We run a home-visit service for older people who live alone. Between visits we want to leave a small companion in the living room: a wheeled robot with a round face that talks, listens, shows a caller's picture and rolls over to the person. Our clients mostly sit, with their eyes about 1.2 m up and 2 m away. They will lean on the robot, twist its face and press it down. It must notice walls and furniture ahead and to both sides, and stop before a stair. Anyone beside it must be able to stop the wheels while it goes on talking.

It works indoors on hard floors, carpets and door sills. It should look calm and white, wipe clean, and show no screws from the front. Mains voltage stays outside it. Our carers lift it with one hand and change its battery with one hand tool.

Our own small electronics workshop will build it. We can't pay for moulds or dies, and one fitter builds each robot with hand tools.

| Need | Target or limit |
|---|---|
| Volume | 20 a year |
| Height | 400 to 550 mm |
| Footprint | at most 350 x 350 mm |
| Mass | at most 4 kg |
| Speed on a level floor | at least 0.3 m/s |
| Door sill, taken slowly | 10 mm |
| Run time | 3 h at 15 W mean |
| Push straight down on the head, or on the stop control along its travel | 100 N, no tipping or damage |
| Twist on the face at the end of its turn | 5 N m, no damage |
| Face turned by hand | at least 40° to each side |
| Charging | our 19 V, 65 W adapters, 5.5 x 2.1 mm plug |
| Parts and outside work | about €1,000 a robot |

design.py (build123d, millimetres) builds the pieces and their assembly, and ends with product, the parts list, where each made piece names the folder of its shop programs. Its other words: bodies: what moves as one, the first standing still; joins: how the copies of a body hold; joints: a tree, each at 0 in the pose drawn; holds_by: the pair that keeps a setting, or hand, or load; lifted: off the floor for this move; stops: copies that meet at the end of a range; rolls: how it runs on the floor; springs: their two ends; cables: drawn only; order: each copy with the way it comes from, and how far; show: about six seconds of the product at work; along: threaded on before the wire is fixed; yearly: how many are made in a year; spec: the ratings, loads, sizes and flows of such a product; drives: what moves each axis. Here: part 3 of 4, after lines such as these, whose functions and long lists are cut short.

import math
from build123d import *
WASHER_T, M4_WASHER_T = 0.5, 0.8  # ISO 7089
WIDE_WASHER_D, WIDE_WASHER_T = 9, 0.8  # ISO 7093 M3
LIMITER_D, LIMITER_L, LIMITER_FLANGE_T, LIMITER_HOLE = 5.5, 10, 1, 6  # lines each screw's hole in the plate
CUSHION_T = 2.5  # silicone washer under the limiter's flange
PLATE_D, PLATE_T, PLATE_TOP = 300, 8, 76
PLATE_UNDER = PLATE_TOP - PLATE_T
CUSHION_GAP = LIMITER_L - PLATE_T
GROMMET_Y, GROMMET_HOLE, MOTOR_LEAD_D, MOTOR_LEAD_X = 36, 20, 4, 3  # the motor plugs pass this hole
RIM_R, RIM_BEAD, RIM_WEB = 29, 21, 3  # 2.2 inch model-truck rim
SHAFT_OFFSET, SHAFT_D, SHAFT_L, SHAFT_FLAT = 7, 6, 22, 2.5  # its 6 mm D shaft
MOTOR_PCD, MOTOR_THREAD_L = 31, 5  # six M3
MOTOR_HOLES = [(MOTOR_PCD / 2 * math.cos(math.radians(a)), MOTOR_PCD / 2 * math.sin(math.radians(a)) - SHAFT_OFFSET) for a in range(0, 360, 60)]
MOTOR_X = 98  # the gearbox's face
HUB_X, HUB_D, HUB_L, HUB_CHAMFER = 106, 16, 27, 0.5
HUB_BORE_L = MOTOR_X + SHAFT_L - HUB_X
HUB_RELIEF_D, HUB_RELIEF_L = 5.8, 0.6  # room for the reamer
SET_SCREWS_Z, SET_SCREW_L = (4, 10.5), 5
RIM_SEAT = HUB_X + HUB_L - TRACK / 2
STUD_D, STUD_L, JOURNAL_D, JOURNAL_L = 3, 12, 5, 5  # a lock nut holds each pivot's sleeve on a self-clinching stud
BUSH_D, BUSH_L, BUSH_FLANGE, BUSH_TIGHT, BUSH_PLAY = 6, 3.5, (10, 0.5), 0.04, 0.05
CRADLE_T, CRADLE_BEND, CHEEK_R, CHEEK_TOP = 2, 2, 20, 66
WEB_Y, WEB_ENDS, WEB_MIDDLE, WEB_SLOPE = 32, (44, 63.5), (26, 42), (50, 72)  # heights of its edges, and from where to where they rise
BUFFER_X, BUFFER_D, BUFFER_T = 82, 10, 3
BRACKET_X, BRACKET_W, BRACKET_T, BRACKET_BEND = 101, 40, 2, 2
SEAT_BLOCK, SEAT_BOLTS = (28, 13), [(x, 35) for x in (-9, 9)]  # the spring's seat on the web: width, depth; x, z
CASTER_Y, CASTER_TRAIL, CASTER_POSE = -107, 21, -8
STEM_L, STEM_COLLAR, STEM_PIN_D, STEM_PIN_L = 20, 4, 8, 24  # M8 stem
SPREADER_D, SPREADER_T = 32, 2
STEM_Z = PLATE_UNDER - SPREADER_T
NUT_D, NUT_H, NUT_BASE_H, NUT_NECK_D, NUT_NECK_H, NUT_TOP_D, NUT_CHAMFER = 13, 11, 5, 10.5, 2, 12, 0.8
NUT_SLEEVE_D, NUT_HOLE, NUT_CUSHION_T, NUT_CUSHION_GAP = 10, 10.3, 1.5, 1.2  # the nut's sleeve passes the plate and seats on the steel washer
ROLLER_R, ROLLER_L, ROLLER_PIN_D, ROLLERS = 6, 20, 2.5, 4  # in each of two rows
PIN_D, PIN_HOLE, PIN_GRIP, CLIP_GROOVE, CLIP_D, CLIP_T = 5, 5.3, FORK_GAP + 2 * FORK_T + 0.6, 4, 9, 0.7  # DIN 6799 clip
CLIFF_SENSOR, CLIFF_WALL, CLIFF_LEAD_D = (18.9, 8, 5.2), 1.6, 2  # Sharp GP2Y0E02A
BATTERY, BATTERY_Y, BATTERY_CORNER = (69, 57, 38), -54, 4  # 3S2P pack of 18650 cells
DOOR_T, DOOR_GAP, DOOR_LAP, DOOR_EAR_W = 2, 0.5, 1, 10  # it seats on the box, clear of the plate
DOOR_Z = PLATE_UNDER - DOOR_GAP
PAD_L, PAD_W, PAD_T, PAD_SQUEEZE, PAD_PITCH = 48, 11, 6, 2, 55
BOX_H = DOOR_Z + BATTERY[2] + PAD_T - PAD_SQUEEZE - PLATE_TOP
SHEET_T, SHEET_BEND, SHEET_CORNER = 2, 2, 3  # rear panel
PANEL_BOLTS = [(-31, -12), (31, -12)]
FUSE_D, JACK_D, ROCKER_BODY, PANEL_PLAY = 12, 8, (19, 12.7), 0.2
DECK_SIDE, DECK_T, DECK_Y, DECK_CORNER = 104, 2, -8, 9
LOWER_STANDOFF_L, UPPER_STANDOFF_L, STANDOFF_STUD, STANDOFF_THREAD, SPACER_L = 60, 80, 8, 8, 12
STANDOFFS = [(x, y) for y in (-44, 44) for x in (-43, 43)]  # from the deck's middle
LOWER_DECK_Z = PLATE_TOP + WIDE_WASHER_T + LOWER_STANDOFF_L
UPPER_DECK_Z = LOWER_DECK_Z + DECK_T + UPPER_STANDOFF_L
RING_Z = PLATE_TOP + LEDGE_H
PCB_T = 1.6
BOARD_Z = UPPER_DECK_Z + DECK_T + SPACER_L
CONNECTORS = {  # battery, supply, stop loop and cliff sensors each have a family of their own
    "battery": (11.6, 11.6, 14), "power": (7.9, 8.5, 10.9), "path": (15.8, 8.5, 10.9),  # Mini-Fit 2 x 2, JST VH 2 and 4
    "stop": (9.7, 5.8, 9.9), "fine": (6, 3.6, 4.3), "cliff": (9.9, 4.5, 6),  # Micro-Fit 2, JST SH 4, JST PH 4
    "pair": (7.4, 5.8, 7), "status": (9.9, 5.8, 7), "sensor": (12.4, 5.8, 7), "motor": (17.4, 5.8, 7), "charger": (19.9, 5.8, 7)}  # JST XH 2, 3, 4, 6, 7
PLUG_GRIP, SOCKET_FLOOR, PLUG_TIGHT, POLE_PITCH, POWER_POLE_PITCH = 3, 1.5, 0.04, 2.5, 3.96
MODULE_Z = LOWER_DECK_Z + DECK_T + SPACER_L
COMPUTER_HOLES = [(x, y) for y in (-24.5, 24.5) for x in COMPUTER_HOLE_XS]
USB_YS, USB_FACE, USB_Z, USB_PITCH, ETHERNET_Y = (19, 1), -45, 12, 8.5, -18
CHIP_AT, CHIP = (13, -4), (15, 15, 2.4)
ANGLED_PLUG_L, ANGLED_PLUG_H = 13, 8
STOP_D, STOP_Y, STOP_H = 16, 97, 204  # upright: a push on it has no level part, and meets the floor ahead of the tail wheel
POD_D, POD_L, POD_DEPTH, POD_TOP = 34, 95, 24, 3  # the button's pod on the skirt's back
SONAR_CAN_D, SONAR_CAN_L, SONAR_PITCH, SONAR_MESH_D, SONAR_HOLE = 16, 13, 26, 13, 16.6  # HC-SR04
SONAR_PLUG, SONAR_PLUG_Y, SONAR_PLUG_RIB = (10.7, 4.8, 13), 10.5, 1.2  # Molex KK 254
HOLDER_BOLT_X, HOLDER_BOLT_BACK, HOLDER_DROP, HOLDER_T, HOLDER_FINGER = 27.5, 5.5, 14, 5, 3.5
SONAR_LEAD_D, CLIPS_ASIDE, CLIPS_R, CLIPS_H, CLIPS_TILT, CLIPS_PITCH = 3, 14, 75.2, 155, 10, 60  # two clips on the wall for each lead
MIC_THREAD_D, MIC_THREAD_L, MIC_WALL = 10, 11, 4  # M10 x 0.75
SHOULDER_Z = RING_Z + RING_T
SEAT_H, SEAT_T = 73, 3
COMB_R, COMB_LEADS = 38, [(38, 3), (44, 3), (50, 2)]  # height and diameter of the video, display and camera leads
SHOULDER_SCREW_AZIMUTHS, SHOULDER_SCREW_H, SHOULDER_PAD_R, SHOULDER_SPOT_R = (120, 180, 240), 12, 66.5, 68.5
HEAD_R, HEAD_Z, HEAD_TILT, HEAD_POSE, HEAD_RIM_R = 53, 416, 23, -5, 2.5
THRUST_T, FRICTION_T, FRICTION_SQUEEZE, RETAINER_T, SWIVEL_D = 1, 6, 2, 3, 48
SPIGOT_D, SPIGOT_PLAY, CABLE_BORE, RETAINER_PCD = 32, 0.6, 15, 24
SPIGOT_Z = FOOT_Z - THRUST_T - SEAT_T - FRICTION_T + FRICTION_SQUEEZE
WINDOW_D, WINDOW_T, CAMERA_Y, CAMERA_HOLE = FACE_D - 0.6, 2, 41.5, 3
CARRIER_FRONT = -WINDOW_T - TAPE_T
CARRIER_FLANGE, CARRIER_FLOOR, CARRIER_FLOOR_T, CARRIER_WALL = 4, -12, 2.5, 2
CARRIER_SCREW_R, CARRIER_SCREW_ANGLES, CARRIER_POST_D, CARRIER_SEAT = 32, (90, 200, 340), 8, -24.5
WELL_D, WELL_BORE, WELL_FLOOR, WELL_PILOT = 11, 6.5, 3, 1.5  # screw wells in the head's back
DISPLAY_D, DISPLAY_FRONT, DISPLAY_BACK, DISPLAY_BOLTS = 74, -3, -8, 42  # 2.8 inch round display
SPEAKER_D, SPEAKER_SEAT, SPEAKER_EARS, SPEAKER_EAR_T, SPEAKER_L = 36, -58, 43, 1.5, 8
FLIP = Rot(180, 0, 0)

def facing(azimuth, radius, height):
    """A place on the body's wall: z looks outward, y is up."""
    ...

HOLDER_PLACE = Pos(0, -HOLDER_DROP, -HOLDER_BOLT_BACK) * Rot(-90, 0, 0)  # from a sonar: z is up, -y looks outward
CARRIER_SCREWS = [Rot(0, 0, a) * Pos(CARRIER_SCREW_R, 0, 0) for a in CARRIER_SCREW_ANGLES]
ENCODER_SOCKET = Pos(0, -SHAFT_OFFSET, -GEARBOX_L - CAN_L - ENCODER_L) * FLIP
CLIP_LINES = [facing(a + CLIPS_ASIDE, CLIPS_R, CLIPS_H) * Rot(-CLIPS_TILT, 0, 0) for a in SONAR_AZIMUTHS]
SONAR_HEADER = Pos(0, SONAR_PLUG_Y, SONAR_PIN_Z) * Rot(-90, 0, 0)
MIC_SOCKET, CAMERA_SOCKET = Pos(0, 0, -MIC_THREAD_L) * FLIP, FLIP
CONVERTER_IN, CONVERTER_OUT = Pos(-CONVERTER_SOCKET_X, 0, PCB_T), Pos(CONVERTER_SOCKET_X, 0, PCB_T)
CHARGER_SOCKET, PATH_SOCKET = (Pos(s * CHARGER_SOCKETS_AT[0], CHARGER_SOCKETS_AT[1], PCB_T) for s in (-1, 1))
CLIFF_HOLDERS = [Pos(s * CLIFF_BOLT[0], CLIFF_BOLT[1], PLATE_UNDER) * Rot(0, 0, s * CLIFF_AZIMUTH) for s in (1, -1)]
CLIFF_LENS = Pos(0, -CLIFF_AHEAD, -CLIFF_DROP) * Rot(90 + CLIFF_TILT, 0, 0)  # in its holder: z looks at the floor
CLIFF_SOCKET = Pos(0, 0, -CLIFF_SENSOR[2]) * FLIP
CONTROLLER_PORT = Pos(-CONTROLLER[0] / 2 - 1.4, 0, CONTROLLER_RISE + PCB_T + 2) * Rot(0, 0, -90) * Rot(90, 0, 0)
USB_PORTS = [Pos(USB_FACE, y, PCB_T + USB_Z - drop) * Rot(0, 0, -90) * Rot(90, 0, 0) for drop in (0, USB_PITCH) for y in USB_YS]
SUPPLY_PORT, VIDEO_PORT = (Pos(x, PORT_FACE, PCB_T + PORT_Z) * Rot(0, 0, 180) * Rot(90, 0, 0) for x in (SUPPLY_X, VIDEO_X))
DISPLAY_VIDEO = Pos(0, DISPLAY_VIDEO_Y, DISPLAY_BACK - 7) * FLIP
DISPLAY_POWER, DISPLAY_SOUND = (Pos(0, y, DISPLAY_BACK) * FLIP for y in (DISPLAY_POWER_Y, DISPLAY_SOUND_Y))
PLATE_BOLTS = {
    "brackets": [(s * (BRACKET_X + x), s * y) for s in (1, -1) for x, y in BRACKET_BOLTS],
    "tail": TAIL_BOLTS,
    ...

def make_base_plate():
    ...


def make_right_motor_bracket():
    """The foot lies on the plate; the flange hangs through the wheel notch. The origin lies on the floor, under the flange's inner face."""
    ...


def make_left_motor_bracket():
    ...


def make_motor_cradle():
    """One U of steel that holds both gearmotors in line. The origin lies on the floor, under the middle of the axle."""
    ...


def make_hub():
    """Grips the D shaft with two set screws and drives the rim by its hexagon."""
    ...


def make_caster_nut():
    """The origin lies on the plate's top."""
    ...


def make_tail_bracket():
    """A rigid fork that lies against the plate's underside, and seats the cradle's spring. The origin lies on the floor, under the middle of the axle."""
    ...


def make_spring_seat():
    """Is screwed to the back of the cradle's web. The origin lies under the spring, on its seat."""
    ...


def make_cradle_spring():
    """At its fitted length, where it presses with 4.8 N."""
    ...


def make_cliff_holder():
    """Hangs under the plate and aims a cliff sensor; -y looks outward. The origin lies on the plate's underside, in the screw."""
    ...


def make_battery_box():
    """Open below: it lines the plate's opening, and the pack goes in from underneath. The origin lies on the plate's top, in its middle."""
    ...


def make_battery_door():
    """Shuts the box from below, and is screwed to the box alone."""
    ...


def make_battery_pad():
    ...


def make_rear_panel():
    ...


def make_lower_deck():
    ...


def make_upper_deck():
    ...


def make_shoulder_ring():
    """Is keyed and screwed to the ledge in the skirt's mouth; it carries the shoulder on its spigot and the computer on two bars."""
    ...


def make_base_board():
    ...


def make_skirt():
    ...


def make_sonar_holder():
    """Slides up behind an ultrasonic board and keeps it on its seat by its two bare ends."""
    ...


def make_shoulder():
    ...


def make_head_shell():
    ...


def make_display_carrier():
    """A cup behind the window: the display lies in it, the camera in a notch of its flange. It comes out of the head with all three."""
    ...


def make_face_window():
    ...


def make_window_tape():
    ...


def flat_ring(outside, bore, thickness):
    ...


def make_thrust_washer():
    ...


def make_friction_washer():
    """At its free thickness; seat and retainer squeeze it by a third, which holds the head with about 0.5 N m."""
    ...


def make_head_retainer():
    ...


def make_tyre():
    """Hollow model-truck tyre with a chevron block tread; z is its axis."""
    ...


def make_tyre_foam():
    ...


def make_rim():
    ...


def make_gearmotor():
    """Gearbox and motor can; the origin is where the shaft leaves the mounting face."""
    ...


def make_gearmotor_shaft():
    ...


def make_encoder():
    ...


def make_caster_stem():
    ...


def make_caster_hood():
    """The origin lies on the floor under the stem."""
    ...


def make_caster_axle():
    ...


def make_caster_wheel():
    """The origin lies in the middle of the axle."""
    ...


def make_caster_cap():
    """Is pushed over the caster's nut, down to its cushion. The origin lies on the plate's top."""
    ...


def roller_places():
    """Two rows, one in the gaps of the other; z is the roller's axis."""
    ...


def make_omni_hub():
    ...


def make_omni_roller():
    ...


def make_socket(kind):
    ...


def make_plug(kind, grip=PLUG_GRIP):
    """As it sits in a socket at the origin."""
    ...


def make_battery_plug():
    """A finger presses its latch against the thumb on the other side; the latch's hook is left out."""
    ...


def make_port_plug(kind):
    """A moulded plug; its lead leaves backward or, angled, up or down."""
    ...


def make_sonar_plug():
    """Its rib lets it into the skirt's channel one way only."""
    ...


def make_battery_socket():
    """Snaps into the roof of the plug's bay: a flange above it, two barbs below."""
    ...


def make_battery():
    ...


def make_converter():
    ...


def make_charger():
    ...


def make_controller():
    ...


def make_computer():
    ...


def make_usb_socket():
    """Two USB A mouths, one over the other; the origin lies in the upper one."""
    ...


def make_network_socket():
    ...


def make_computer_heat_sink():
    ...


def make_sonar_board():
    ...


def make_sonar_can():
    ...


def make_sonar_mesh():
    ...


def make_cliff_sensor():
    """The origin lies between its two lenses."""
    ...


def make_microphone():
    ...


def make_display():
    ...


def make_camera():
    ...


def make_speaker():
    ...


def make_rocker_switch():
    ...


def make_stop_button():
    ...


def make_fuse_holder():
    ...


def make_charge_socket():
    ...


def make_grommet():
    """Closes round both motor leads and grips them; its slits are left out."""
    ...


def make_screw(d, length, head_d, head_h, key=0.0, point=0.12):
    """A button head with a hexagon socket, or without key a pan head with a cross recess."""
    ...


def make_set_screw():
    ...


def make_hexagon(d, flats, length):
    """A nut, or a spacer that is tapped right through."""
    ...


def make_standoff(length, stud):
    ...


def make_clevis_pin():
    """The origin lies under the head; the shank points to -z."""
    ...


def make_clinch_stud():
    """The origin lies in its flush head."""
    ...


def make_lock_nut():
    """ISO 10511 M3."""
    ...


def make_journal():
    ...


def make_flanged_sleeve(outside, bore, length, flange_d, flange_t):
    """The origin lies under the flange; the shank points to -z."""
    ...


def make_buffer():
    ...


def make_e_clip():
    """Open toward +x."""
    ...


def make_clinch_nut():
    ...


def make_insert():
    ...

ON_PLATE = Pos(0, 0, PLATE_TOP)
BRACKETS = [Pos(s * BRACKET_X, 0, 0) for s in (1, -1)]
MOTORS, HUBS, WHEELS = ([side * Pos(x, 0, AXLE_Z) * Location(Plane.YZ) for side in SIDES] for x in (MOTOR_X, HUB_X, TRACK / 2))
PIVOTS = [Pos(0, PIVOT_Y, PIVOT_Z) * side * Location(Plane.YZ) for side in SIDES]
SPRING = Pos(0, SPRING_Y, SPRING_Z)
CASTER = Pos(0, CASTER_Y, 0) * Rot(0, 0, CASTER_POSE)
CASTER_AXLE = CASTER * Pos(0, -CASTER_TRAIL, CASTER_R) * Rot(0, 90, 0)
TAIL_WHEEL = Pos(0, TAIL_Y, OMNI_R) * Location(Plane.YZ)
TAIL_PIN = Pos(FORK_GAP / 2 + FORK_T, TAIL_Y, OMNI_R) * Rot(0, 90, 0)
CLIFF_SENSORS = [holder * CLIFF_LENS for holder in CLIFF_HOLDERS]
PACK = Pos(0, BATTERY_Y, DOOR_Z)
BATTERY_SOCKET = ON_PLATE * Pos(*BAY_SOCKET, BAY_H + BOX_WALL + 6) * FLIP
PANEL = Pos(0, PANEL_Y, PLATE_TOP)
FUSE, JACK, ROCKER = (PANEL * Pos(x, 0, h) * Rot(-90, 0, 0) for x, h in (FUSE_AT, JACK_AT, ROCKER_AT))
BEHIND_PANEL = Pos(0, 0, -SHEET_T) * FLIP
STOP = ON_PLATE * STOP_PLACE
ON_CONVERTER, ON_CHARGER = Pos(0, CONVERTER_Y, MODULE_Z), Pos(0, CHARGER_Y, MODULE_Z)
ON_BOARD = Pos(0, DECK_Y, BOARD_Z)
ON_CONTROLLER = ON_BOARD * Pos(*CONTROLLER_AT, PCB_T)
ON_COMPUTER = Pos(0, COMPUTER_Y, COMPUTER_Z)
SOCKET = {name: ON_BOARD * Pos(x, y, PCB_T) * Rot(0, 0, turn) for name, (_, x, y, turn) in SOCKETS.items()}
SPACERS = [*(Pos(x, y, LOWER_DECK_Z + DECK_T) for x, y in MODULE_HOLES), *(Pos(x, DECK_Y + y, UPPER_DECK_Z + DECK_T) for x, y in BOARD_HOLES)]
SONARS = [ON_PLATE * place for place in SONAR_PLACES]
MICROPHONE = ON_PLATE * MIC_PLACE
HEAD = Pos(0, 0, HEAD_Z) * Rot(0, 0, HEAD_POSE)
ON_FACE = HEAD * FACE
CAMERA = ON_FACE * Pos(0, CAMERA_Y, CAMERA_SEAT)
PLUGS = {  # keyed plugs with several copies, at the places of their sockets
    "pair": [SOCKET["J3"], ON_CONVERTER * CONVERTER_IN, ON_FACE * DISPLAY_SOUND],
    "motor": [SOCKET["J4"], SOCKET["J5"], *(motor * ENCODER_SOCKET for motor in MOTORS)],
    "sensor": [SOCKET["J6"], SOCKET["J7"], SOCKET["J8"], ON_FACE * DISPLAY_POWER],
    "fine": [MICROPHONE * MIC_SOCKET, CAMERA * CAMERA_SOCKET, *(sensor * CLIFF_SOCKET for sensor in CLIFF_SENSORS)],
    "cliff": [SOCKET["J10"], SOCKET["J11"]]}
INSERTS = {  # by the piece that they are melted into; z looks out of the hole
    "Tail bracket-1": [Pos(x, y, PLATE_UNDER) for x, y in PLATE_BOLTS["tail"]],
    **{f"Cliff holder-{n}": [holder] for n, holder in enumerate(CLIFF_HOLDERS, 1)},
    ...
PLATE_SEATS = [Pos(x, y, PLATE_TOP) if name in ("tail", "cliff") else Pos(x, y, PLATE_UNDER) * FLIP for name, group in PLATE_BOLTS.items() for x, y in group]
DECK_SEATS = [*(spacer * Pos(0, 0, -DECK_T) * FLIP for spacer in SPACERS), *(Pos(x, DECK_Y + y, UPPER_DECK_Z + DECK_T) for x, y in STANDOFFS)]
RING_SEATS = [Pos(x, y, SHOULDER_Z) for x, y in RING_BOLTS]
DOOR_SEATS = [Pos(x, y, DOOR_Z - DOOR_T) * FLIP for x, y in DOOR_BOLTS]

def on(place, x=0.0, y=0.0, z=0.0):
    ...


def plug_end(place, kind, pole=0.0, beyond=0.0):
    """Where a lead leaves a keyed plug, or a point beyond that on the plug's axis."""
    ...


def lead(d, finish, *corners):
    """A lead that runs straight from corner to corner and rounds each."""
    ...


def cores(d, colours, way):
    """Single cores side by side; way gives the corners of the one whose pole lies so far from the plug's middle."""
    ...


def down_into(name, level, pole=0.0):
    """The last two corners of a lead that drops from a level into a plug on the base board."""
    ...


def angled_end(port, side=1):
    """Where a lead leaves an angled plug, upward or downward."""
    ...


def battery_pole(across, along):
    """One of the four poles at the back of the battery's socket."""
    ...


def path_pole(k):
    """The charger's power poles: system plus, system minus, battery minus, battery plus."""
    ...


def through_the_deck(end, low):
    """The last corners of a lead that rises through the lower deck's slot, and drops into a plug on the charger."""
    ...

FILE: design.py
def power_leads():
    level, tag, blade = BOARD_Z + 24, -28, -17
    plus, minus, ground = battery_pole(1, 1), battery_pole(1, -1), path_pole(1)
    fuse_out, fuse_in = (on(FUSE, x, 0, tag) for x in (-3.5, 3.5))
    switch_in, switch_out = (on(ROCKER, x, 0, blade) for x in (-3.5, 3.5))
    supply, computer = on(ON_CONVERTER * CONVERTER_OUT, z=6), on(ON_COMPUTER * SUPPLY_PORT, z=ANGLED_PLUG_L)

    def feed(pole):
        end, low = plug_end(ON_CONVERTER * CONVERTER_IN, "pair", -pole), MODULE_Z + 22 + pole
        return end, (end.X, end.Y, low), (20 - pole, 40, low), (20 - pole, 40, level), *down_into("J3", level, pole)

    return [
        lead(2, "red", plus, plus + (0, 0, 8), (fuse_in.X, 14, plus.Z + 8), fuse_in - (0, 14, 0), fuse_in),
        lead(2, "red", fuse_out, fuse_out - (0, 8, 0), (fuse_out.X, 24, 126), *through_the_deck(path_pole(3), 126)),
        lead(2, "black", minus, minus + (0, 0, 14), *through_the_deck(path_pole(2), 130)),
        lead(2, "red", switch_in, switch_in - (0, 8, 0), (-10, 42, 110), (-10, 26, 124), *through_the_deck(path_pole(0), 124)),
        lead(2, "red", switch_out, switch_out - (0, 9, 0), switch_out + (0, -9, 19), (12, 41, 128), (12, 41, level), *down_into("J1", level, -2)),
        lead(2, "black", ground, ground + (0, 0, 28), (-10, 38, ground.Z + 28), (-10, 38, level), *down_into("J1", level, 2)),
        *(lead(2, "orange", on(STOP, x, 0, tag), on(STOP, x, 0, tag - 12), (x - 8, 66, level - 7), (x - 19, 50, level), *down_into("J2", level, pole)) for x, pole in ((3.5, 1.5), (-3.5, -1.5))),
        *cores(1.7, ("red", "black"), feed),
        lead(3.5, "black", supply, supply + (0, 0, 28), (computer.X, 50, supply.Z + 28), (computer.X, 50, BOARD_Z), (computer.X, 38, RING_Z - 15), (computer.X, 38, computer.Z), computer)]


def charger_leads():
    ends = [plug_end(ON_CHARGER * CHARGER_SOCKET, "charger", (k - 3) * POLE_PITCH) for k in range(7)]

    def inlet(colour, x, end):
        start = on(JACK, x, 0, -13)
        return lead(1.7, colour, start, start - (0, 17, 0), (start.X, 10, 122), *through_the_deck(end, 122))

    def status(k, colour):
        end, pole = ends[k + 2], (k - 1) * POLE_PITCH
        y, high = plug_end(SOCKET["J9"], "status", pole).Y, end.Z + 26 - 2 * k
        return lead(1, colour, end, (end.X, end.Y, high), (0, y, high), (58, y, high), (58, y, BOARD_Z + 20), *down_into("J9", BOARD_Z + 20, pole))

    return [inlet("red", -2, ends[0]), inlet("black", 2, ends[1]),
            *(status(k, colour) for k, colour in enumerate(("blue", "yellow", "black"))),  # power good, charging, ground
            *(lead(1.7, "white", pole, pole + (0, 0, 12), *through_the_deck(end, LOWER_DECK_Z - 5)) for pole, end in ((battery_pole(-1, -1), ends[5]), (battery_pole(-1, 1), ends[6])))]


def motor_leads():
    """Each sags behind the motors, and straightens as the cradle drops."""
    ends, level = [plug_end(motor * ENCODER_SOCKET, "motor") for motor in MOTORS], BOARD_Z + 32
    return [lead(MOTOR_LEAD_D, "grey", end, (x, 0, end.Z), (x, GROMMET_Y, end.Z - 3), (x, GROMMET_Y, level), *down_into(name, level))
            for end, x, name in zip(ends, (MOTOR_LEAD_X, -MOTOR_LEAD_X), ("J4", "J5"))]


def cliff_leads():
    def cliff(holder, name):
        """Four cores, up through the holder's collar and past the decks."""
        end, level = plug_end(holder * CLIFF_LENS * CLIFF_SOCKET, "fine"), BOARD_Z + 22
        corner = plug_end(holder * CLIFF_LENS * CLIFF_SOCKET, "fine", beyond=5.1)
        return lead(CLIFF_LEAD_D, "grey", end, corner, (corner.X, corner.Y, level), (math.copysign(34, end.X), DECK_Y - 19, level), *down_into(name, level))

    return [cliff(*way) for way in zip(CLIFF_HOLDERS, ("J10", "J11"))]


def sensor_leads():
    def ultrasonic(sonar, line, name):
        """Four cores, clipped up the skirt's wall; the free end reaches over the rim, and is plugged in from above."""
        end, top = on(sonar * SONAR_HEADER, z=SONAR_PLUG[2]), on(ON_PLATE * line, y=CLIPS_PITCH / 2 + 16)
        return lead(SONAR_LEAD_D, "grey", end, end + (0, 0, 7), on(ON_PLATE * line, y=-CLIPS_PITCH / 2 - 12), top, *down_into(name, top.Z))

    def usb(start, level, bow, port):
        """Up to a lower port of the computer, with a bow of slack under the ring."""
        end = angled_end(ON_COMPUTER * port, -1)
        return lead(2.5, "black", *start, (start[-1].X, start[-1].Y, level), (*bow, level), (end.X, end.Y, level), end)

    link, microphone = angled_end(ON_CONTROLLER * CONTROLLER_PORT), MICROPHONE * MIC_SOCKET
    return [*(ultrasonic(*way) for way in zip(SONARS, CLIP_LINES, ("J6", "J7", "J8"))),
            usb([link], RING_Z - 22, (-15, 12), USB_PORTS[2]),
            usb([plug_end(microphone, "fine"), plug_end(microphone, "fine", beyond=11)], RING_Z - 8, (-15, -8), USB_PORTS[3])]


def head_leads():
    def round_the_shoulder(port, comb, azimuths, in_bore):
        """From the computer round to the comb, which is the slack for lifting the shoulder, then up the swivel's axis."""
        start, z = angled_end(ON_COMPUTER * port), SHOULDER_Z + COMB_LEADS[comb][0]
        loop = [on(facing(a, COMB_R / math.cos(math.radians(30)), z)) for a in azimuths]
        return start, (start.X, start.Y, z), *loop, (*in_bore, z), (*in_bore, HEAD_Z - 38)

    def speaker(pole):
        bow = [on(ON_FACE, x, y, z + 0.7 * pole) for x, y, z in ((-14, 28, -30), (-32, 14, -32))]
        return (plug_end(sound, "pair", pole), plug_end(sound, "pair", pole, 11 - 0.7 * pole), *bow,
                on(ON_FACE, 3 * pole, 12.5, SPEAKER_SEAT + 14 + pole), on(ON_FACE, 3 * pole, 12.5, SPEAKER_SEAT + 3.2))

    video, power, sound, camera = ON_FACE * DISPLAY_VIDEO, ON_FACE * DISPLAY_POWER, ON_FACE * DISPLAY_SOUND, CAMERA * CAMERA_SOCKET
    return [
        lead(3, "black", *round_the_shoulder(VIDEO_PORT, 0, range(210, 391, 60), (3, 2)), on(video, z=ANGLED_PLUG_L + 15), on(video, z=ANGLED_PLUG_L)),
        lead(3, "white", *round_the_shoulder(USB_PORTS[0], 1, range(210, -31, -60), (-3, 2)), on(HEAD, -13, 12, -20), plug_end(power, "sensor", beyond=16), plug_end(power, "sensor")),
        lead(2, "grey", *round_the_shoulder(USB_PORTS[1], 2, range(270, -31, -60), (0, -2.5)), on(HEAD, 12, 14, 0), on(ON_FACE, 18, 35, -27),
             plug_end(camera, "fine", beyond=8), plug_end(camera, "fine")),
        *cores(1.2, ("red", "black"), speaker)]


# ================================================================ words for the lists
def copies(piece, first, last=None):
    return [f"{piece}-{n}" for n in range(first, (last or first) + 1)]


def numbers(groups, name):
    """The first and the last number of one group's copies."""
    sizes, k = [len(group) for group in groups.values()], list(groups).index(name)
    return sum(sizes[:k]) + 1, sum(sizes[:k + 1])


def put(names, way=(0, 0, 1), travel=30):
    return {"put": [names] if isinstance(names, str) else names, "from": [round(v, 4) for v in way], "travel": travel}


def axis_of(place, sign=1):
    return tuple(Plane(place).z_dir * sign)


def through_the_plate(group, way, part=slice(None)):
    """One group's screws, each in its limiter and cushion."""
    first, last = numbers(PLATE_BOLTS, group)
    return [put(copies(piece, first, last)[part], way, travel) for piece, travel in (("Plate cushion", 4), ("Plate limiter", 12), ("Plate screw", 18))]


def melted_in(host):
    return [put(f"Insert-{n}", axis_of(place), 10) for n, place in enumerate(INSERTS[host], numbers(INSERTS, host)[0])]


def female(d, pitch, start, end):
    return {"male": False, "d": d, "pitch": pitch, "from": list(start), "to": list(end)}


def male(d, pitch, start, end):
    return {**female(d, pitch, start, end), "male": True}


def outward(n):
    return (1, 0, 0) if n == 1 else (-1, 0, 0)


def motor_steps(n):
    """One side's bush and gearmotor go into the cradle."""
    inward = outward(3 - n)
    return [put(f"Pivot bush-{n}", outward(n), 10), put([f"Gearmotor-{n}", f"Gearmotor shaft-{n}", f"Encoder-{n}"], inward, 25), put(copies("Motor screw", 6 * n - 5, 6 * n), outward(n), 10)]


def bracket_group(n):
    return {"group": f"bracket {n}", "steps": [put(MOTOR_BRACKETS[n - 1]), put(copies("Clinch nut", 4 * n - 3, 4 * n), travel=5), put(f"Pivot stud-{n}", outward(n), 15),
                                               put(f"Pivot sleeve-{n}", outward(3 - n), 12)]}


def wheel_steps(n):
    """One side's hub and wheel, and the motor's plug."""
    out = outward(n)
    return [
        put(f"Hub-{n}", out, 20),
        put(copies("Set screw", 2 * n - 1, 2 * n), BELOW, 10),
        put([f"Rim-{n}", f"Tyre foam-{n}", f"Tyre-{n}"], out, 60),
        put(f"M4 washer-{n}", out), put(f"Wheel screw-{n}", out),
        {"put": [f"Motor plug-{n + 2}"], "path": [[-8 * out[0], 0, 0], [0, 0, -40]]}]


def cliff_steps(n):
    ahead = axis_of(CLIFF_SENSORS[n - 1])
    return [
        {"group": f"cliff sensor {n}", "steps": [put(f"Cliff sensor-{n}"), put(f"Module plug-{n + 2}", axis_of(CLIFF_SENSORS[n - 1], -1), 10)]},
        {"group": f"cliff {n}", "steps": [put(f"Cliff holder-{n}"), *melted_in(f"Cliff holder-{n}"), put(f"@cliff sensor {n}", ahead, 20)]},
        put(f"@cliff {n}", BELOW), *through_the_plate("cliff", ABOVE, slice(n - 1, n))]


def sonar_steps(n):
    inward = Vector(axis_of(SONARS[n - 1], -1))
    return [
        put([f"Sonar board-{n}", *copies("Sonar can", 2 * n - 1, 2 * n), *copies("Sonar mesh", 2 * n - 1, 2 * n)], inward, 25),
        {"put": [f"Sonar holder-{n}"], "path": [[0, 0, -28], list(inward * 30)]}, put(copies("Holder screw", 2 * n - 1, 2 * n), BELOW, 16),
        {"put": [f"Sonar plug-{n}"], "path": [[0, 0, 11], list(inward * 30)]}]


def wheel_body(n):
    return [f"{piece}-{n}" for piece in ("Gearmotor shaft", "Hub", "Rim", "Tyre foam", "Tyre", "M4 washer", "Wheel screw")] + copies("Set screw", 2 * n - 1, 2 * n)


ABOVE, BELOW, BEHIND, AHEAD = (0, 0, 1), (0, 0, -1), (0, 1, 0), (0, -1, 0)
FACE_OUT, FACE_IN = axis_of(ON_FACE), axis_of(ON_FACE, -1)
GEARMOTOR = "DC gear motor 37 mm, 12 V 6 W, 90:1, 0.5 N m at 85 rpm, stall 2.3 A, with suppression capacitors and two-channel Hall encoder"
WHEEL = "model-truck wheel 112 x 52 with glued tyre and foam insert, 12 mm hexagon"
CASTER_UNIT = "hooded twin-wheel swivel caster 50 mm, M8 x 20 stem"
OMNI = "omni wheel 50 x 26, two rows of rollers, 5 mm plain bore"

OMNI_ROLLERS = copies("Omni wheel roller", 1, 2 * ROLLERS)
BOARD_SOCKETS = ["Power socket-1", "Stop socket-1", "Two-pole socket-1", *copies("Motor socket", 1, 2), *copies("Signal socket", 1, 3), "Status socket-1",
                 *copies("Cliff socket", 1, 2)]
MOTOR_BRACKETS = ["Right motor bracket-1", "Left motor bracket-1"]
SONAR = "ultrasonic range sensor module HC-SR04, 5 V 15 mA"
COMPUTER_UNIT = "single-board computer Raspberry Pi 4 with radio, 5 V 5 W"


if __name__ == "__main__":
    hub, pad, holder, cliff_holder, cliff_sensor = make_hub(), make_battery_pad(), make_sonar_holder(), make_cliff_holder(), make_cliff_sensor()
    gearmotor, shaft, encoder = make_gearmotor(), make_gearmotor_shaft(), make_encoder()
    tyre, foam, rim, caster_wheel, roller = make_tyre(), make_tyre_foam(), make_rim(), make_caster_wheel(), make_omni_roller()
    sonar_board, sonar_can, sonar_mesh = make_sonar_board(), make_sonar_can(), make_sonar_mesh()
    socket, plug = {kind: make_socket(kind) for kind in CONNECTORS}, {kind: make_plug(kind) for kind in CONNECTORS}
    usb_socket, usb_plug, video_plug, sonar_plug = make_usb_socket(), make_port_plug("usb"), make_port_plug("video"), make_sonar_plug()
    m3x6, m3x8, m3x10, m3x16 = (make_screw(3, length, 5.7, 1.65, key=2) for length in (6, 8, 10, 16))
    m4x10 = make_screw(4, 10, 7.6, 2.2, key=2.5)
    m2_5x8, tapping_2_9, tapping_2_2 = make_screw(2.5, 8, 5, 2.1), make_screw(2.9, 13, 5.5, 2.4, point=0.8), make_screw(2.2, 6.5, 4.2, 1.8, point=0.8)
    washer, m4_washer, wide_washer = flat_ring(7, 3.2, WASHER_T), flat_ring(9, 4.3, M4_WASHER_T), flat_ring(WIDE_WASHER_D, 3.2, WIDE_WASHER_T)
    limiter, cushion = make_flanged_sleeve(LIMITER_D, 3.2, LIMITER_L, WIDE_WASHER_D, LIMITER_FLANGE_T), flat_ring(WIDE_WASHER_D, LIMITER_D, CUSHION_T)
    stud, journal, lock_nut, buffer = make_clinch_stud(), make_journal(), make_lock_nut(), make_buffer()
    bush = make_flanged_sleeve(BUSH_D + BUSH_TIGHT, JOURNAL_D + BUSH_PLAY, BUSH_L - BUSH_FLANGE[1], *BUSH_FLANGE)
    set_screw, clinch_nut, insert = make_set_screw(), make_clinch_nut(), make_insert()
    lower_standoff, upper_standoff, spacer = make_standoff(LOWER_STANDOFF_L, stud=True), make_standoff(UPPER_STANDOFF_L, stud=False), make_hexagon(3, 5.5, SPACER_L)
    display_bolts = [Pos(x * DISPLAY_BOLTS / 2, y * DISPLAY_BOLTS / 2, CARRIER_FLOOR - CARRIER_FLOOR_T) * FLIP for x in (-1, 1) for y in (-1, 1)]

    assembly = Compound(children=[
        Pos(0, 0, PLATE_UNDER) * make_base_plate(),  # Base plate-1
        Pos(0, GROMMET_Y, PLATE_UNDER) * make_grommet(),  # Grommet-1
        BRACKETS[0] * make_right_motor_bracket(),  # Right motor bracket-1
        BRACKETS[1] * make_left_motor_bracket(),  # Left motor bracket-1
        *[place * Pos(0, 0, BRACKET_X + BRACKET_T) * FLIP * stud for place in PIVOTS],  # Pivot stud
        *[place * Pos(0, 0, BRACKET_X) * FLIP * journal for place in PIVOTS],  # Pivot sleeve
        *[place * Pos(0, 0, BRACKET_X - JOURNAL_L) * FLIP * lock_nut for place in PIVOTS],  # Pivot nut
        make_motor_cradle(),  # Motor cradle-1
        *[place * Pos(0, 0, MOTOR_X + CRADLE_T) * bush for place in PIVOTS],  # Pivot bush
        *[Pos(s * BUFFER_X, WEB_Y + CRADLE_T / 2, PLATE_UNDER) * buffer for s in (1, -1)],  # Cradle buffer
        SPRING * make_spring_seat(),  # Spring seat-1
        *[Pos(x, WEB_Y, z) * Rot(90, 0, 0) * tapping_2_9 for x, z in SEAT_BOLTS],  # Seat screw
        SPRING * make_cradle_spring(),  # Cradle spring-1
        *[place * gearmotor for place in MOTORS],  # Gearmotor
        *[place * shaft for place in MOTORS],  # Gearmotor shaft
        *[place * encoder for place in MOTORS],  # Encoder
        *[place * Pos(x, y, CRADLE_T) * m3x6 for place in MOTORS for x, y in MOTOR_HOLES],  # Motor screw
        *[place * hub for place in HUBS],  # Hub
        *[place * Pos(0, -SHAFT_FLAT - SET_SCREW_L, z) * Rot(90, 0, 0) * set_screw for place in HUBS for z in SET_SCREWS_Z],  # Set screw
        *[place * rim for place in WHEELS],  # Rim
        *[place * foam for place in WHEELS],  # Tyre foam
        *[place * tyre for place in WHEELS],  # Tyre
        *[place * Pos(0, 0, RIM_SEAT + RIM_WEB) * m4_washer for place in WHEELS],  # M4 washer
        *[place * Pos(0, 0, RIM_SEAT + RIM_WEB + M4_WASHER_T) * m4x10 for place in WHEELS],  # Wheel screw
        Pos(0, CASTER_Y, STEM_Z) * make_caster_stem(),  # Caster stem-1
        CASTER * make_caster_hood(),  # Caster hood-1
        CASTER_AXLE * make_caster_axle(),  # Caster axle-1
        *[CASTER_AXLE * turn * caster_wheel for turn in (Rot(0, 0, 0), FLIP)],  # Caster wheel
        Pos(0, CASTER_Y, STEM_Z) * flat_ring(SPREADER_D, 8.4, SPREADER_T),  # Caster washer-1
        Pos(0, CASTER_Y, PLATE_TOP) * make_caster_nut(),  # Caster nut-1
        Pos(0, CASTER_Y, PLATE_TOP + (NUT_CUSHION_GAP - NUT_CUSHION_T) / 2) * flat_ring(NUT_D, NUT_SLEEVE_D, NUT_CUSHION_T),  # Caster cushion-1
        Pos(0, CASTER_Y, PLATE_TOP) * make_caster_cap(),  # Caster cap-1
        make_tail_bracket(),  # Tail bracket-1
        TAIL_WHEEL * make_omni_hub(),  # Omni wheel hub-1
        *[TAIL_WHEEL * place * roller for place in roller_places()],  # Omni wheel roller
        TAIL_PIN * make_clevis_pin(),  # Tail pin-1
        TAIL_PIN * Pos(0, 0, -PIN_GRIP - CLIP_T) * make_e_clip(),  # Tail clip-1
        *[place * cliff_holder for place in CLIFF_HOLDERS],  # Cliff holder
        *[place * cliff_sensor for place in CLIFF_SENSORS],  # Cliff sensor
        ON_PLATE * make_battery_box(),  # Battery box-1
        PACK * make_battery(),  # Battery-1
        *[ON_PLATE * Pos(s * PAD_PITCH / 2, BATTERY_Y, BOX_H - PAD_T) * Rot(0, 0, 90) * pad for s in (-1, 1)],  # Battery pad
        BATTERY_SOCKET * make_battery_socket(),  # Battery socket-1
        BATTERY_SOCKET * make_battery_plug(),  # Battery plug-1
        Pos(0, 0, DOOR_Z - DOOR_T) * make_battery_door(),  # Battery door-1
        *[seat * m3x8 for seat in DOOR_SEATS],  # Door screw
        PANEL * make_rear_panel(),  # Rear panel-1
        ROCKER * make_rocker_switch(),  # Main switch-1
        STOP * make_stop_button(),  # Stop button-1
        STOP * Pos(0, 0, -POD_TOP) * FLIP * make_hexagon(STOP_D, 19, 4),  # Stop button nut-1
        FUSE * make_fuse_holder(),  # Fuse holder-1
        FUSE * BEHIND_PANEL * make_hexagon(FUSE_D, 14, 4),  # Fuse holder nut-1
        JACK * make_charge_socket(),  # Charge socket-1
        JACK * BEHIND_PANEL * make_hexagon(JACK_D, 13, 4),  # Charge socket nut-1
        *[ON_PLATE * Pos(x, y, BRACKET_T) * clinch_nut for x, y in PLATE_BOLTS["brackets"]],  # Clinch nut
        *[PANEL * Pos(x, y, SHEET_T) * clinch_nut for x, y in PANEL_BOLTS],  # Clinch nut
        ON_CONVERTER * make_converter(),  # Converter-1
        ON_CHARGER * make_charger(),  # Charger-1
        *[Pos(x, DECK_Y + y, PLATE_TOP) * wide_washer for x, y in STANDOFFS],  # Standoff washer
        *[Pos(x, DECK_Y + y, PLATE_TOP + WIDE_WASHER_T) * lower_standoff for x, y in STANDOFFS],  # Lower standoff
        Pos(0, DECK_Y, LOWER_DECK_Z) * make_lower_deck(),  # Lower deck-1
        ON_BOARD * make_base_board(),  # Base board-1
        ON_CONTROLLER * make_controller(),  # Controller-1
        SOCKET["J1"] * socket["power"],  # Power socket-1
        SOCKET["J2"] * socket["stop"],  # Stop socket-1
        SOCKET["J3"] * socket["pair"],  # Two-pole socket-1
        *[SOCKET[name] * socket["motor"] for name in ("J4", "J5")],  # Motor socket
        *[SOCKET[name] * socket["sensor"] for name in ("J6", "J7", "J8")],  # Signal socket
        SOCKET["J9"] * socket["status"],  # Status socket-1
        *[place * socket["cliff"] for place in PLUGS["cliff"]],  # Cliff socket
        *[place * plug["cliff"] for place in PLUGS["cliff"]],  # Cliff plug
        SOCKET["J1"] * plug["power"],  # Power plug-1
        SOCKET["J2"] * plug["stop"],  # Stop plug-1
        SOCKET["J9"] * plug["status"],  # Status plug-1
        ON_CHARGER * CHARGER_SOCKET * plug["charger"],  # Charger plug-1
        ON_CHARGER * PATH_SOCKET * plug["path"],  # Charger power plug-1
        ON_CONTROLLER * CONTROLLER_PORT * make_port_plug("mini"),  # Controller plug-1
        *[place * plug["pair"] for place in PLUGS["pair"]],  # Two-pole plug
        *[place * plug["motor"] for place in PLUGS["motor"]],  # Motor plug
        *[place * plug["sensor"] for place in PLUGS["sensor"]],  # Signal plug
        *[place * plug["fine"] for place in PLUGS["fine"]],  # Module plug
        *[place * spacer for place in SPACERS],  # Board spacer
        *[place * Pos(0, 0, SPACER_L + PCB_T) * m3x6 for place in SPACERS],  # Board screw
        *[Pos(x, DECK_Y + y, LOWER_DECK_Z + DECK_T) * upper_standoff for x, y in STANDOFFS],  # Upper standoff
        Pos(0, DECK_Y, UPPER_DECK_Z) * make_upper_deck(),  # Upper deck-1
        ON_COMPUTER * make_computer(),  # Computer-1
        *[ON_COMPUTER * place * usb_socket for place in USB_PORTS[:2]],  # Computer USB socket
        ON_COMPUTER * Pos(USB_FACE, ETHERNET_Y, PCB_T) * make_network_socket(),  # Computer network socket-1
        ON_COMPUTER * Pos(*CHIP_AT, PCB_T + CHIP[2]) * make_computer_heat_sink(),  # Computer heat sink-1
        *[ON_COMPUTER * Pos(x, y, PCB_T) * tapping_2_2 for x, y in COMPUTER_HOLES],  # Computer screw
        *[ON_COMPUTER * place * usb_plug for place in USB_PORTS],  # USB plug
        ON_COMPUTER * SUPPLY_PORT * make_port_plug("supply"),  # Supply plug-1
        *[place * video_plug for place in (ON_COMPUTER * VIDEO_PORT, ON_FACE * DISPLAY_VIDEO)],  # Video plug
        *[seat * Pos(0, 0, (CUSHION_GAP - CUSHION_T) / 2) * cushion for seat in PLATE_SEATS],  # Plate cushion
        *[seat * Pos(0, 0, CUSHION_GAP) * limiter for seat in PLATE_SEATS],  # Plate limiter
        *[seat * Pos(0, 0, CUSHION_GAP + LIMITER_FLANGE_T) * m3x16 for seat in PLATE_SEATS],  # Plate screw
        *[seat * m3x8 for seat in DECK_SEATS],  # Deck screw
        ON_PLATE * make_skirt(),  # Skirt-1
        *[place * insert for places in INSERTS.values() for place in places],  # Insert
        *[place * sonar_board for place in SONARS],  # Sonar board
        *[place * Pos(s * SONAR_PITCH / 2, 0, 0) * sonar_can for place in SONARS for s in (-1, 1)],  # Sonar can
        *[place * Pos(s * SONAR_PITCH / 2, 0, 0) * sonar_mesh for place in SONARS for s in (-1, 1)],  # Sonar mesh
        *[place * SONAR_HEADER * sonar_plug for place in SONARS],  # Sonar plug
        *[place * HOLDER_PLACE * holder for place in SONARS],  # Sonar holder
        *[place * HOLDER_PLACE * Pos(s * HOLDER_BOLT_X, 0, -HOLDER_T) * FLIP * tapping_2_9 for place in SONARS for s in (-1, 1)],  # Holder screw
        MICROPHONE * make_microphone(),  # Microphone-1
        MICROPHONE * Pos(0, 0, -MIC_WALL) * FLIP * make_hexagon(MIC_THREAD_D, 16, 5),  # Microphone nut-1
        Pos(0, 0, RING_Z) * make_shoulder_ring(),  # Shoulder ring-1
        *[seat * washer for seat in RING_SEATS],  # Ring washer
        *[seat * Pos(0, 0, WASHER_T) * m3x10 for seat in RING_SEATS],  # Ring screw
        Pos(0, 0, SHOULDER_Z) * make_shoulder(),  # Shoulder-1
        *[facing(a, SHOULDER_SPOT_R, SHOULDER_Z + SHOULDER_SCREW_H) * m3x8 for a in SHOULDER_SCREW_AZIMUTHS],  # Shoulder screw
        Pos(0, 0, SHOULDER_Z + SEAT_H) * make_thrust_washer(),  # Thrust washer-1
        HEAD * make_head_shell(),  # Head shell-1
        HEAD * Pos(0, 0, SPIGOT_Z - FRICTION_SQUEEZE / 2) * make_friction_washer(),  # Friction washer-1
        HEAD * Pos(0, 0, SPIGOT_Z - RETAINER_T) * make_head_retainer(),  # Head retainer-1
        *[HEAD * Rot(0, 0, a) * Pos(0, RETAINER_PCD / 2, SPIGOT_Z - RETAINER_T) * FLIP * tapping_2_9 for a in (0, 120, 240)],  # Retainer screw
        ON_FACE * Pos(0, 0, SPEAKER_SEAT) * make_speaker(),  # Loudspeaker-1
        *[ON_FACE * Pos(s * SPEAKER_EARS / 2, 0, SPEAKER_SEAT + SPEAKER_EAR_T) * tapping_2_2 for s in (-1, 1)],  # Loudspeaker screw
        ON_FACE * make_display_carrier(),  # Display carrier-1
        *[ON_FACE * place * Pos(0, 0, CARRIER_SEAT - WELL_FLOOR) * FLIP * m3x8 for place in CARRIER_SCREWS],  # Head screw
        ON_FACE * make_display(),  # Display-1
        *[ON_FACE * place * m2_5x8 for place in display_bolts],  # Display screw
        CAMERA * make_camera(),  # Camera-1
        ON_FACE * Pos(0, 0, CARRIER_FRONT) * make_window_tape(),  # Window tape-1
        ON_FACE * Pos(0, 0, -WINDOW_T) * make_face_window(),  # Face window-1
    ])

product = {
    "name": "Wheeled home companion robot",
    "yearly": 20,
    "pieces": {
        "Base plate": {"folder": "base_plate", "material": "acrylic", "finish": "white plastic"},  # opaque
        "Right motor bracket": {"folder": "right_motor_bracket", "material": "mild steel S235", "finish": "zinc steel"},
        "Left motor bracket": {"folder": "left_motor_bracket", "material": "mild steel S235", "finish": "zinc steel"},
        "Motor cradle": {"folder": "motor_cradle", "material": "mild steel S235", "finish": "black paint"},
        "Spring seat": {"folder": "spring_seat", "material": "PA12", "finish": "black plastic"},
        "Cradle spring": {"folder": "cradle_spring", "material": "spring steel", "finish": "steel"},
        "Hub": {"folder": "hub", "material": "aluminium 6061-T6", "finish": "aluminium",
                "threads": [female(4, 0.7, (0, 0, HUB_L), (0, 0, HUB_BORE_L + HUB_RELIEF_L)), *(female(4, 0.7, (0, -HUB_D / 2, z), (0, -SHAFT_D / 2, z)) for z in SET_SCREWS_Z)]},
        "Caster nut": {"folder": "caster_nut", "material": "stainless steel 303", "finish": "stainless steel", "threads": [female(8, 1.25, (0, 0, -PLATE_T), (0, 0, NUT_H))]},
        "Tail bracket": {"folder": "tail_bracket", "material": "PA12", "finish": "black plastic"},
        "Cliff holder": {"folder": "cliff_holder", "material": "PA12", "finish": "black plastic"},
        "Battery box": {"folder": "battery_box", "material": "PA12", "finish": "black plastic"},
        "Battery door": {"folder": "battery_door", "material": "mild steel S235", "finish": "black paint"},
        "Battery pad": {"folder": "battery_pad", "material": "foam", "finish": "black foam"},  # self-adhesive EPDM sponge
        "Rear panel": {"folder": "rear_panel", "material": "aluminium 5052-H32", "finish": "aluminium"},
        "Lower deck": {"folder": "lower_deck", "material": "aluminium 5052-H32", "finish": "aluminium"},
        "Upper deck": {"folder": "upper_deck", "material": "aluminium 5052-H32", "finish": "aluminium"},
        "Base board": {"folder": "base_board", "material": "FR4", "finish": "green plastic"},
        "Skirt": {"folder": "skirt", "material": "PA12", "finish": "#e2e2df paint"},
        "Sonar holder": {"folder": "sonar_holder", "material": "PA12", "finish": "white plastic"},
        "Shoulder ring": {"folder": "shoulder_ring", "material": "PA12", "finish": "white plastic"},
        "Shoulder": {"folder": "shoulder", "material": "PA12", "finish": "white paint"},
        "Head shell": {"folder": "head_shell", "material": "PA12", "finish": "white paint"},
        "Thrust washer": {"folder": "thrust_washer", "material": "acetal (POM)", "finish": "white plastic"},
        "Friction washer": {"folder": "friction_washer", "material": "foam", "finish": "black foam"},  # EPDM sponge
        "Head retainer": {"folder": "head_retainer", "material": "acetal (POM)", "finish": "black plastic"},
        "Display carrier": {"folder": "display_carrier", "material": "PA12", "finish": "black plastic"},
        "Window tape": {"folder": "window_tape", "material": "foam", "finish": "black foam"},  # double-sided tape
        "Face window": {"folder": "face_window", "material": "acrylic", "finish": "#0c0c0c plastic"},  # smoked, not black: the display shines through
        "Gearmotor": {"bought": GEARMOTOR, "material": "steel", "finish": "zinc steel", "grams": 187,
                      "threads": [female(3, 0.5, (x, y, 0), (x, y, -MOTOR_THREAD_L)) for x, y in MOTOR_HOLES]},
        "Gearmotor shaft": {"bought": GEARMOTOR, "material": "steel", "finish": "steel", "grams": 8},
        "Encoder": {"bought": GEARMOTOR, "material": "PA6", "finish": "black plastic", "grams": 12},
        "Rim": {"bought": WHEEL, "material": "PA6", "finish": "black plastic", "grams": 28},
        "Tyre": {"bought": WHEEL, "material": "rubber", "finish": "black rubber", "grams": 88},
        "Tyre foam": {"bought": WHEEL, "material": "foam", "finish": "grey foam", "grams": 8},
        "Caster stem": {"bought": CASTER_UNIT, "material": "steel", "finish": "zinc steel", "grams": 22, "threads": [male(8, 1.25, (0, 0, 0), (0, 0, STEM_L))]},
        "Caster hood": {"bought": CASTER_UNIT, "material": "PA6", "finish": "black plastic", "grams": 24},
        "Caster axle": {"bought": CASTER_UNIT, "material": "steel", "finish": "blackened steel", "grams": 11},
        "Caster wheel": {"bought": CASTER_UNIT, "material": "PA6", "finish": "black plastic", "grams": 16},
        "Caster washer": {"bought": "mudguard washer 8.4 x 32 x 2", "material": "steel", "finish": "blackened steel", "grams": 12},
        "Caster cushion": {"bought": "flat silicone washer 10 x 13 x 1.5, 50 Shore A", "material": "silicone", "finish": "light grey rubber", "grams": 0.1},
        "Caster cap": {"bought": "soft white PVC push-on cap for 13 mm, cut to 10.5 mm long", "material": "PVC", "finish": "white plastic", "grams": 0.8},
        "Pivot stud": {"bought": "STUD M3x12"},
        "Pivot sleeve": {"bought": "ground spacer sleeve 5 h9 x 3.1 x 5", "material": "stainless steel", "finish": "stainless steel", "grams": 0.5},
        "Pivot nut": {"bought": "ISO10511 M3"},
        "Pivot bush": {"bought": "flanged polymer plain bearing 5 x 6 x 3.5", "material": "acetal (POM)", "finish": "dark grey plastic", "grams": 0.1},
        "Cradle buffer": {"bought": "FOOT 10x3"},
        "Grommet": {"bought": "split rubber grommet for two 4 mm leads, for a 20 mm hole in 8 mm", "material": "rubber", "finish": "black rubber", "grams": 4},
        "Omni wheel hub": {"bought": OMNI, "material": "PA6", "finish": "black plastic", "grams": 18},
        "Omni wheel roller": {"bought": OMNI, "material": "TPU", "finish": "black rubber", "grams": 1.8},
        "Tail pin": {"bought": "clevis pin 5 x 40 with groove for a DIN 6799 clip", "material": "steel", "finish": "zinc steel", "grams": 7},
        "Tail clip": {"bought": "DIN6799 4"},
        "Battery": {"bought": "lithium-ion battery pack 3S2P 10.8 V 5 Ah with protection and balancing board, thermistor and 120 mm four-core lead", "material": "ABS", "finish": "#1f5fb0 plastic", "grams": 310},
        "Charger": {"bought": "lithium-ion charger module 3S with NVDC power path, 15-24 V 2.5 A in, CC/CV 12.6 V 2 A ending at 0.2 A, separate system output 9-12.9 V 6 A, "
                              "with input fuse, reverse-polarity and back-feed blocking, thermistor input, power-good and status outputs",
                    "material": "FR4", "finish": "#17479e plastic", "grams": 24},
        "Main switch": {"bought": "SWITCH rocker"},
        "Stop button": {"bought": "latching stop button 16 mm, normally closed, 24 V 5 A", "material": "PC", "finish": "red plastic", "grams": 14,
                        "threads": [male(STOP_D, 1, (0, 0, 0), (0, 0, -12))]},
        "Stop button nut": {"bought": "panel nut M16 x 1, 19 across flats", "material": "brass", "finish": "nickel", "grams": 4, "threads": [female(STOP_D, 1, (0, 0, 0), (0, 0, 4))]},
        "Fuse holder": {"bought": "panel fuse holder 5 x 20 with 6.3 A time-lag fuse", "material": "PC", "finish": "black plastic", "grams": 7,
                        "threads": [male(FUSE_D, 1, (0, 0, 0), (0, 0, -10))]},
        "Fuse holder nut": {"bought": "panel nut M12 x 1, 14 across flats", "material": "PA6", "finish": "black plastic", "grams": 0.4, "threads": [female(FUSE_D, 1, (0, 0, 0), (0, 0, 4))]},
        "Charge socket": {"bought": "JACK 5.5x2.1"},
        "Charge socket nut": {"bought": "ISO4035 M8x1"},
        "Converter": {"bought": "step-down converter module 9-24 V to 5 V 5 A with fixed USB C lead", "material": "FR4", "finish": "#17479e plastic", "grams": 20},
        "Controller": {"bought": "microcontroller module Arduino Nano with USB mini B socket, 5 V 30 mA", "material": "FR4", "finish": "#17479e plastic", "grams": 6},
        "Computer": {"bought": COMPUTER_UNIT, "material": "FR4", "finish": "#1d7a3c plastic", "grams": 30},
        "Computer USB socket": {"bought": COMPUTER_UNIT, "material": "steel", "finish": "nickel", "grams": 5},
        "Computer network socket": {"bought": COMPUTER_UNIT, "material": "steel", "finish": "nickel", "grams": 6},
        "Computer heat sink": {"bought": "self-adhesive heat sink 15 x 15 x 12", "material": "aluminium", "finish": "aluminium", "grams": 4},
        "Sonar board": {"bought": SONAR, "material": "FR4", "finish": "#17479e plastic", "grams": 4.5},
        "Sonar can": {"bought": SONAR, "material": "aluminium", "finish": "aluminium", "grams": 2},
        "Sonar mesh": {"bought": SONAR, "material": "steel", "finish": "black paint", "grams": 0.1},
        "Cliff sensor": {"bought": "infrared distance sensor Sharp GP2Y0E02A, 4 to 50 cm, 3.3 V 26 mA", "material": "PC", "finish": "black plastic", "grams": 0.8},
        "Microphone": {"bought": "USB panel microphone 5 V 20 mA with foam cap and four-pole socket, M10 x 0.75", "material": "ABS", "finish": "black foam", "grams": 5,
                       "threads": [male(MIC_THREAD_D, 0.75, (0, 0, 0), (0, 0, -MIC_THREAD_L))]},
        "Microphone nut": {"bought": "ISO4035 M10x0.75"},
        "Display": {"bought": "round display 2.8 inch with video driver and audio amplifier, 5 V 2 W", "material": "FR4", "finish": "black plastic", "grams": 48,
                    "threads": [female(2.5, 0.45, (x, y, CARRIER_FLOOR), (x, y, CARRIER_FLOOR + 7))
                                for x in (-DISPLAY_BOLTS / 2, DISPLAY_BOLTS / 2) for y in (-DISPLAY_BOLTS / 2, DISPLAY_BOLTS / 2)]},
        "Camera": {"bought": "USB camera module 7 x 7 with four-pole socket, 5 V 0.6 W", "material": "PC", "finish": "dark grey plastic", "grams": 1},
        "Loudspeaker": {"bought": "loudspeaker 36 mm 4 ohm 2 W", "material": "steel", "finish": "blackened steel", "grams": 16},
        "Power socket": {"bought": "socket JST VH 2 poles 10 A", "material": "PA6", "finish": "white plastic", "grams": 0.8},
        "Power plug": {"bought": "keyed plug JST VH 2 poles 10 A", "material": "PA6", "finish": "white plastic", "grams": 0.8},
        "Battery socket": {"bought": "panel socket Molex Mini-Fit 2 x 2 poles 9 A", "material": "PA6", "finish": "white plastic", "grams": 2},
        "Battery plug": {"bought": "keyed plug Molex Mini-Fit 2 x 2 poles 9 A", "material": "PA6", "finish": "white plastic", "grams": 1.5},
        "Stop socket": {"bought": "socket Molex Micro-Fit 2 poles 7 A", "material": "PA6", "finish": "black plastic", "grams": 0.7},
        "Stop plug": {"bought": "keyed plug Molex Micro-Fit 2 poles 7 A", "material": "PA6", "finish": "black plastic", "grams": 0.6},
        "Charger plug": {"bought": "keyed plug JST XH 7 poles 3 A", "material": "PA6", "finish": "white plastic", "grams": 0.8},
        "Charger power plug": {"bought": "keyed plug JST VH 4 poles 10 A", "material": "PA6", "finish": "white plastic", "grams": 1.5},
        "Cliff socket": {"bought": "socket JST PH 4 poles 2 A", "material": "PA6", "finish": "white plastic", "grams": 0.2},
        "Cliff plug": {"bought": "keyed plug JST PH 4 poles 2 A", "material": "PA6", "finish": "white plastic", "grams": 0.2},
        "Status socket": {"bought": "socket JST XH 3 poles 3 A", "material": "PA6", "finish": "white plastic", "grams": 0.4},
        "Status plug": {"bought": "keyed plug JST XH 3 poles 3 A", "material": "PA6", "finish": "white plastic", "grams": 0.4},
        "Two-pole socket": {"bought": "socket JST XH 2 poles 3 A", "material": "PA6", "finish": "white plastic", "grams": 0.3},
        "Two-pole plug": {"bought": "keyed plug JST XH 2 poles 3 A", "material": "PA6", "finish": "white plastic", "grams": 0.3},
        "Motor socket": {"bought": "socket JST XH 6 poles 3 A", "material": "PA6", "finish": "white plastic", "grams": 0.7},
        "Motor plug": {"bought": "keyed plug JST XH 6 poles 3 A", "material": "PA6", "finish": "white plastic", "grams": 0.7},
        "Signal socket": {"bought": "socket JST XH 4 poles 3 A", "material": "PA6", "finish": "white plastic", "grams": 0.5},
        "Signal plug": {"bought": "keyed plug JST XH 4 poles 3 A", "material": "PA6", "finish": "white plastic", "grams": 0.5},
        "USB plug": {"bought": "angled plug USB A", "material": "PVC", "finish": "black plastic", "grams": 4},
        "Supply plug": {"bought": "plug USB C 3 A", "material": "PVC", "finish": "black plastic", "grams": 2},
        "Video plug": {"bought": "plug micro HDMI", "material": "PVC", "finish": "black plastic", "grams": 2},
        "Controller plug": {"bought": "angled plug USB mini B", "material": "PVC", "finish": "black plastic", "grams": 2},
        "Module plug": {"bought": "keyed plug JST SH 4 poles 1 A", "material": "PA6", "finish": "white plastic", "grams": 0.1},
        "Sonar plug": {"bought": "keyed plug Molex KK 254, 4 poles", "material": "PA6", "finish": "white plastic", "grams": 0.7},
        "Lower standoff": {"bought": "brass hexagon standoff M3 x 60, male-female", "material": "brass", "finish": "brass", "grams": 13,
                           "threads": [female(3, 0.5, (0, 0, 0), (0, 0, STANDOFF_THREAD)), male(3, 0.5, (0, 0, LOWER_STANDOFF_L), (0, 0, LOWER_STANDOFF_L + STANDOFF_STUD))]},
        "Upper standoff": {"bought": "brass hexagon standoff M3 x 80, female-female", "material": "brass", "finish": "brass", "grams": 17,
                           "threads": [female(3, 0.5, (0, 0, 0), (0, 0, STANDOFF_THREAD)), female(3, 0.5, (0, 0, UPPER_STANDOFF_L), (0, 0, UPPER_STANDOFF_L - STANDOFF_THREAD))]},
        "Board spacer": {"bought": "brass hexagon spacer M3 x 12, tapped through", "material": "brass", "finish": "brass", "grams": 2,
                         "threads": [female(3, 0.5, (0, 0, 0), (0, 0, SPACER_L))]},
        # No screw's preload passes through acrylic. Each plate screw is tightened on its brass limiter, and the caster nut (4 N m) on its own sleeve;
        # the plate, picked to 8 +-0.2, feels only the cushions: 45 N each, under 2 MPa. Decks and door are metal, and seat on metal.
        # Plate, deck, door, motor, set and wheel screws have a dry nylon patch, never a liquid; M3 takes 0.5 N m over its run-on torque.
        # Ring, shoulder and head screws clamp nylon, and take 0.25 N m.
        "Plate limiter": {"bought": "flanged brass compression limiter M3, 5.5 x 10, flange 9", "material": "brass", "finish": "brass", "grams": 1.8},

        "Plate cushion": {"bought": "flat silicone washer 5.5 x 9 x 2.5, 60 Shore A", "material": "silicone", "finish": "light grey rubber", "grams": 0.1},
        "Standoff washer": {"bought": "wide washer ISO 7093 M3", "material": "steel", "finish": "zinc steel", "grams": 0.35},
        "Clinch nut": {"bought": "CLINCH M3"},
        "Insert": {"bought": "INSERT M3x6"},
        "Set screw": {"bought": "ISO4026 M4x5"},
        "Wheel screw": {"bought": "ISO7380 M4x10"},
        "M4 washer": {"bought": "ISO7089 M4"},
        "Plate screw": {"bought": "ISO7380 M3x16"},
        "Ring washer": {"bought": "ISO7089 M3"},
        **{name: {"bought": "ISO7380 M3x6"} for name in ("Motor screw", "Board screw")},
        **{name: {"bought": "ISO7380 M3x8"} for name in ("Deck screw", "Door screw", "Shoulder screw", "Head screw")},
        "Ring screw": {"bought": "ISO7380 M3x10"},
        "Display screw": {"bought": "ISO7045 M2.5x8"},
        **{name: {"bought": "TAPPING 2.9x13"} for name in ("Holder screw", "Retainer screw", "Seat screw")},
        **{name: {"bought": "TAPPING 2.2x6.5"} for name in ("Computer screw", "Loudspeaker screw")},
    },
    "bodies": {
        "frame": ["Base plate-1"],
        "cradle": ["Motor cradle-1", "Spring seat-1", *copies("Motor screw", 1, 12), *copies("Motor plug", 3, 4),
                   *(copy for piece in ("Pivot bush", "Seat screw", "Gearmotor", "Encoder") for copy in copies(piece, 1, 2))],
        "right wheel": wheel_body(1),
        "left wheel": wheel_body(2),
        "caster": ["Caster hood-1", "Caster axle-1"],
        "caster right wheel": ["Caster wheel-1"],
        "caster left wheel": ["Caster wheel-2"],
        "tail wheel": ["Omni wheel hub-1", *OMNI_ROLLERS],
        "head": ["Head shell-1", "Friction washer-1", "Head retainer-1", *copies("Retainer screw", 1, 3), "Loudspeaker-1", *copies("Loudspeaker screw", 1, 2),
                 "Display carrier-1", *copies("Insert", *numbers(INSERTS, "Display carrier-1")), *copies("Head screw", 1, 3), "Display-1", *copies("Display screw", 1, 4),
                 "Camera-1", "Window tape-1", "Face window-1", "Video plug-2", "Signal plug-4", "Two-pole plug-3", "Module plug-2"],
    },
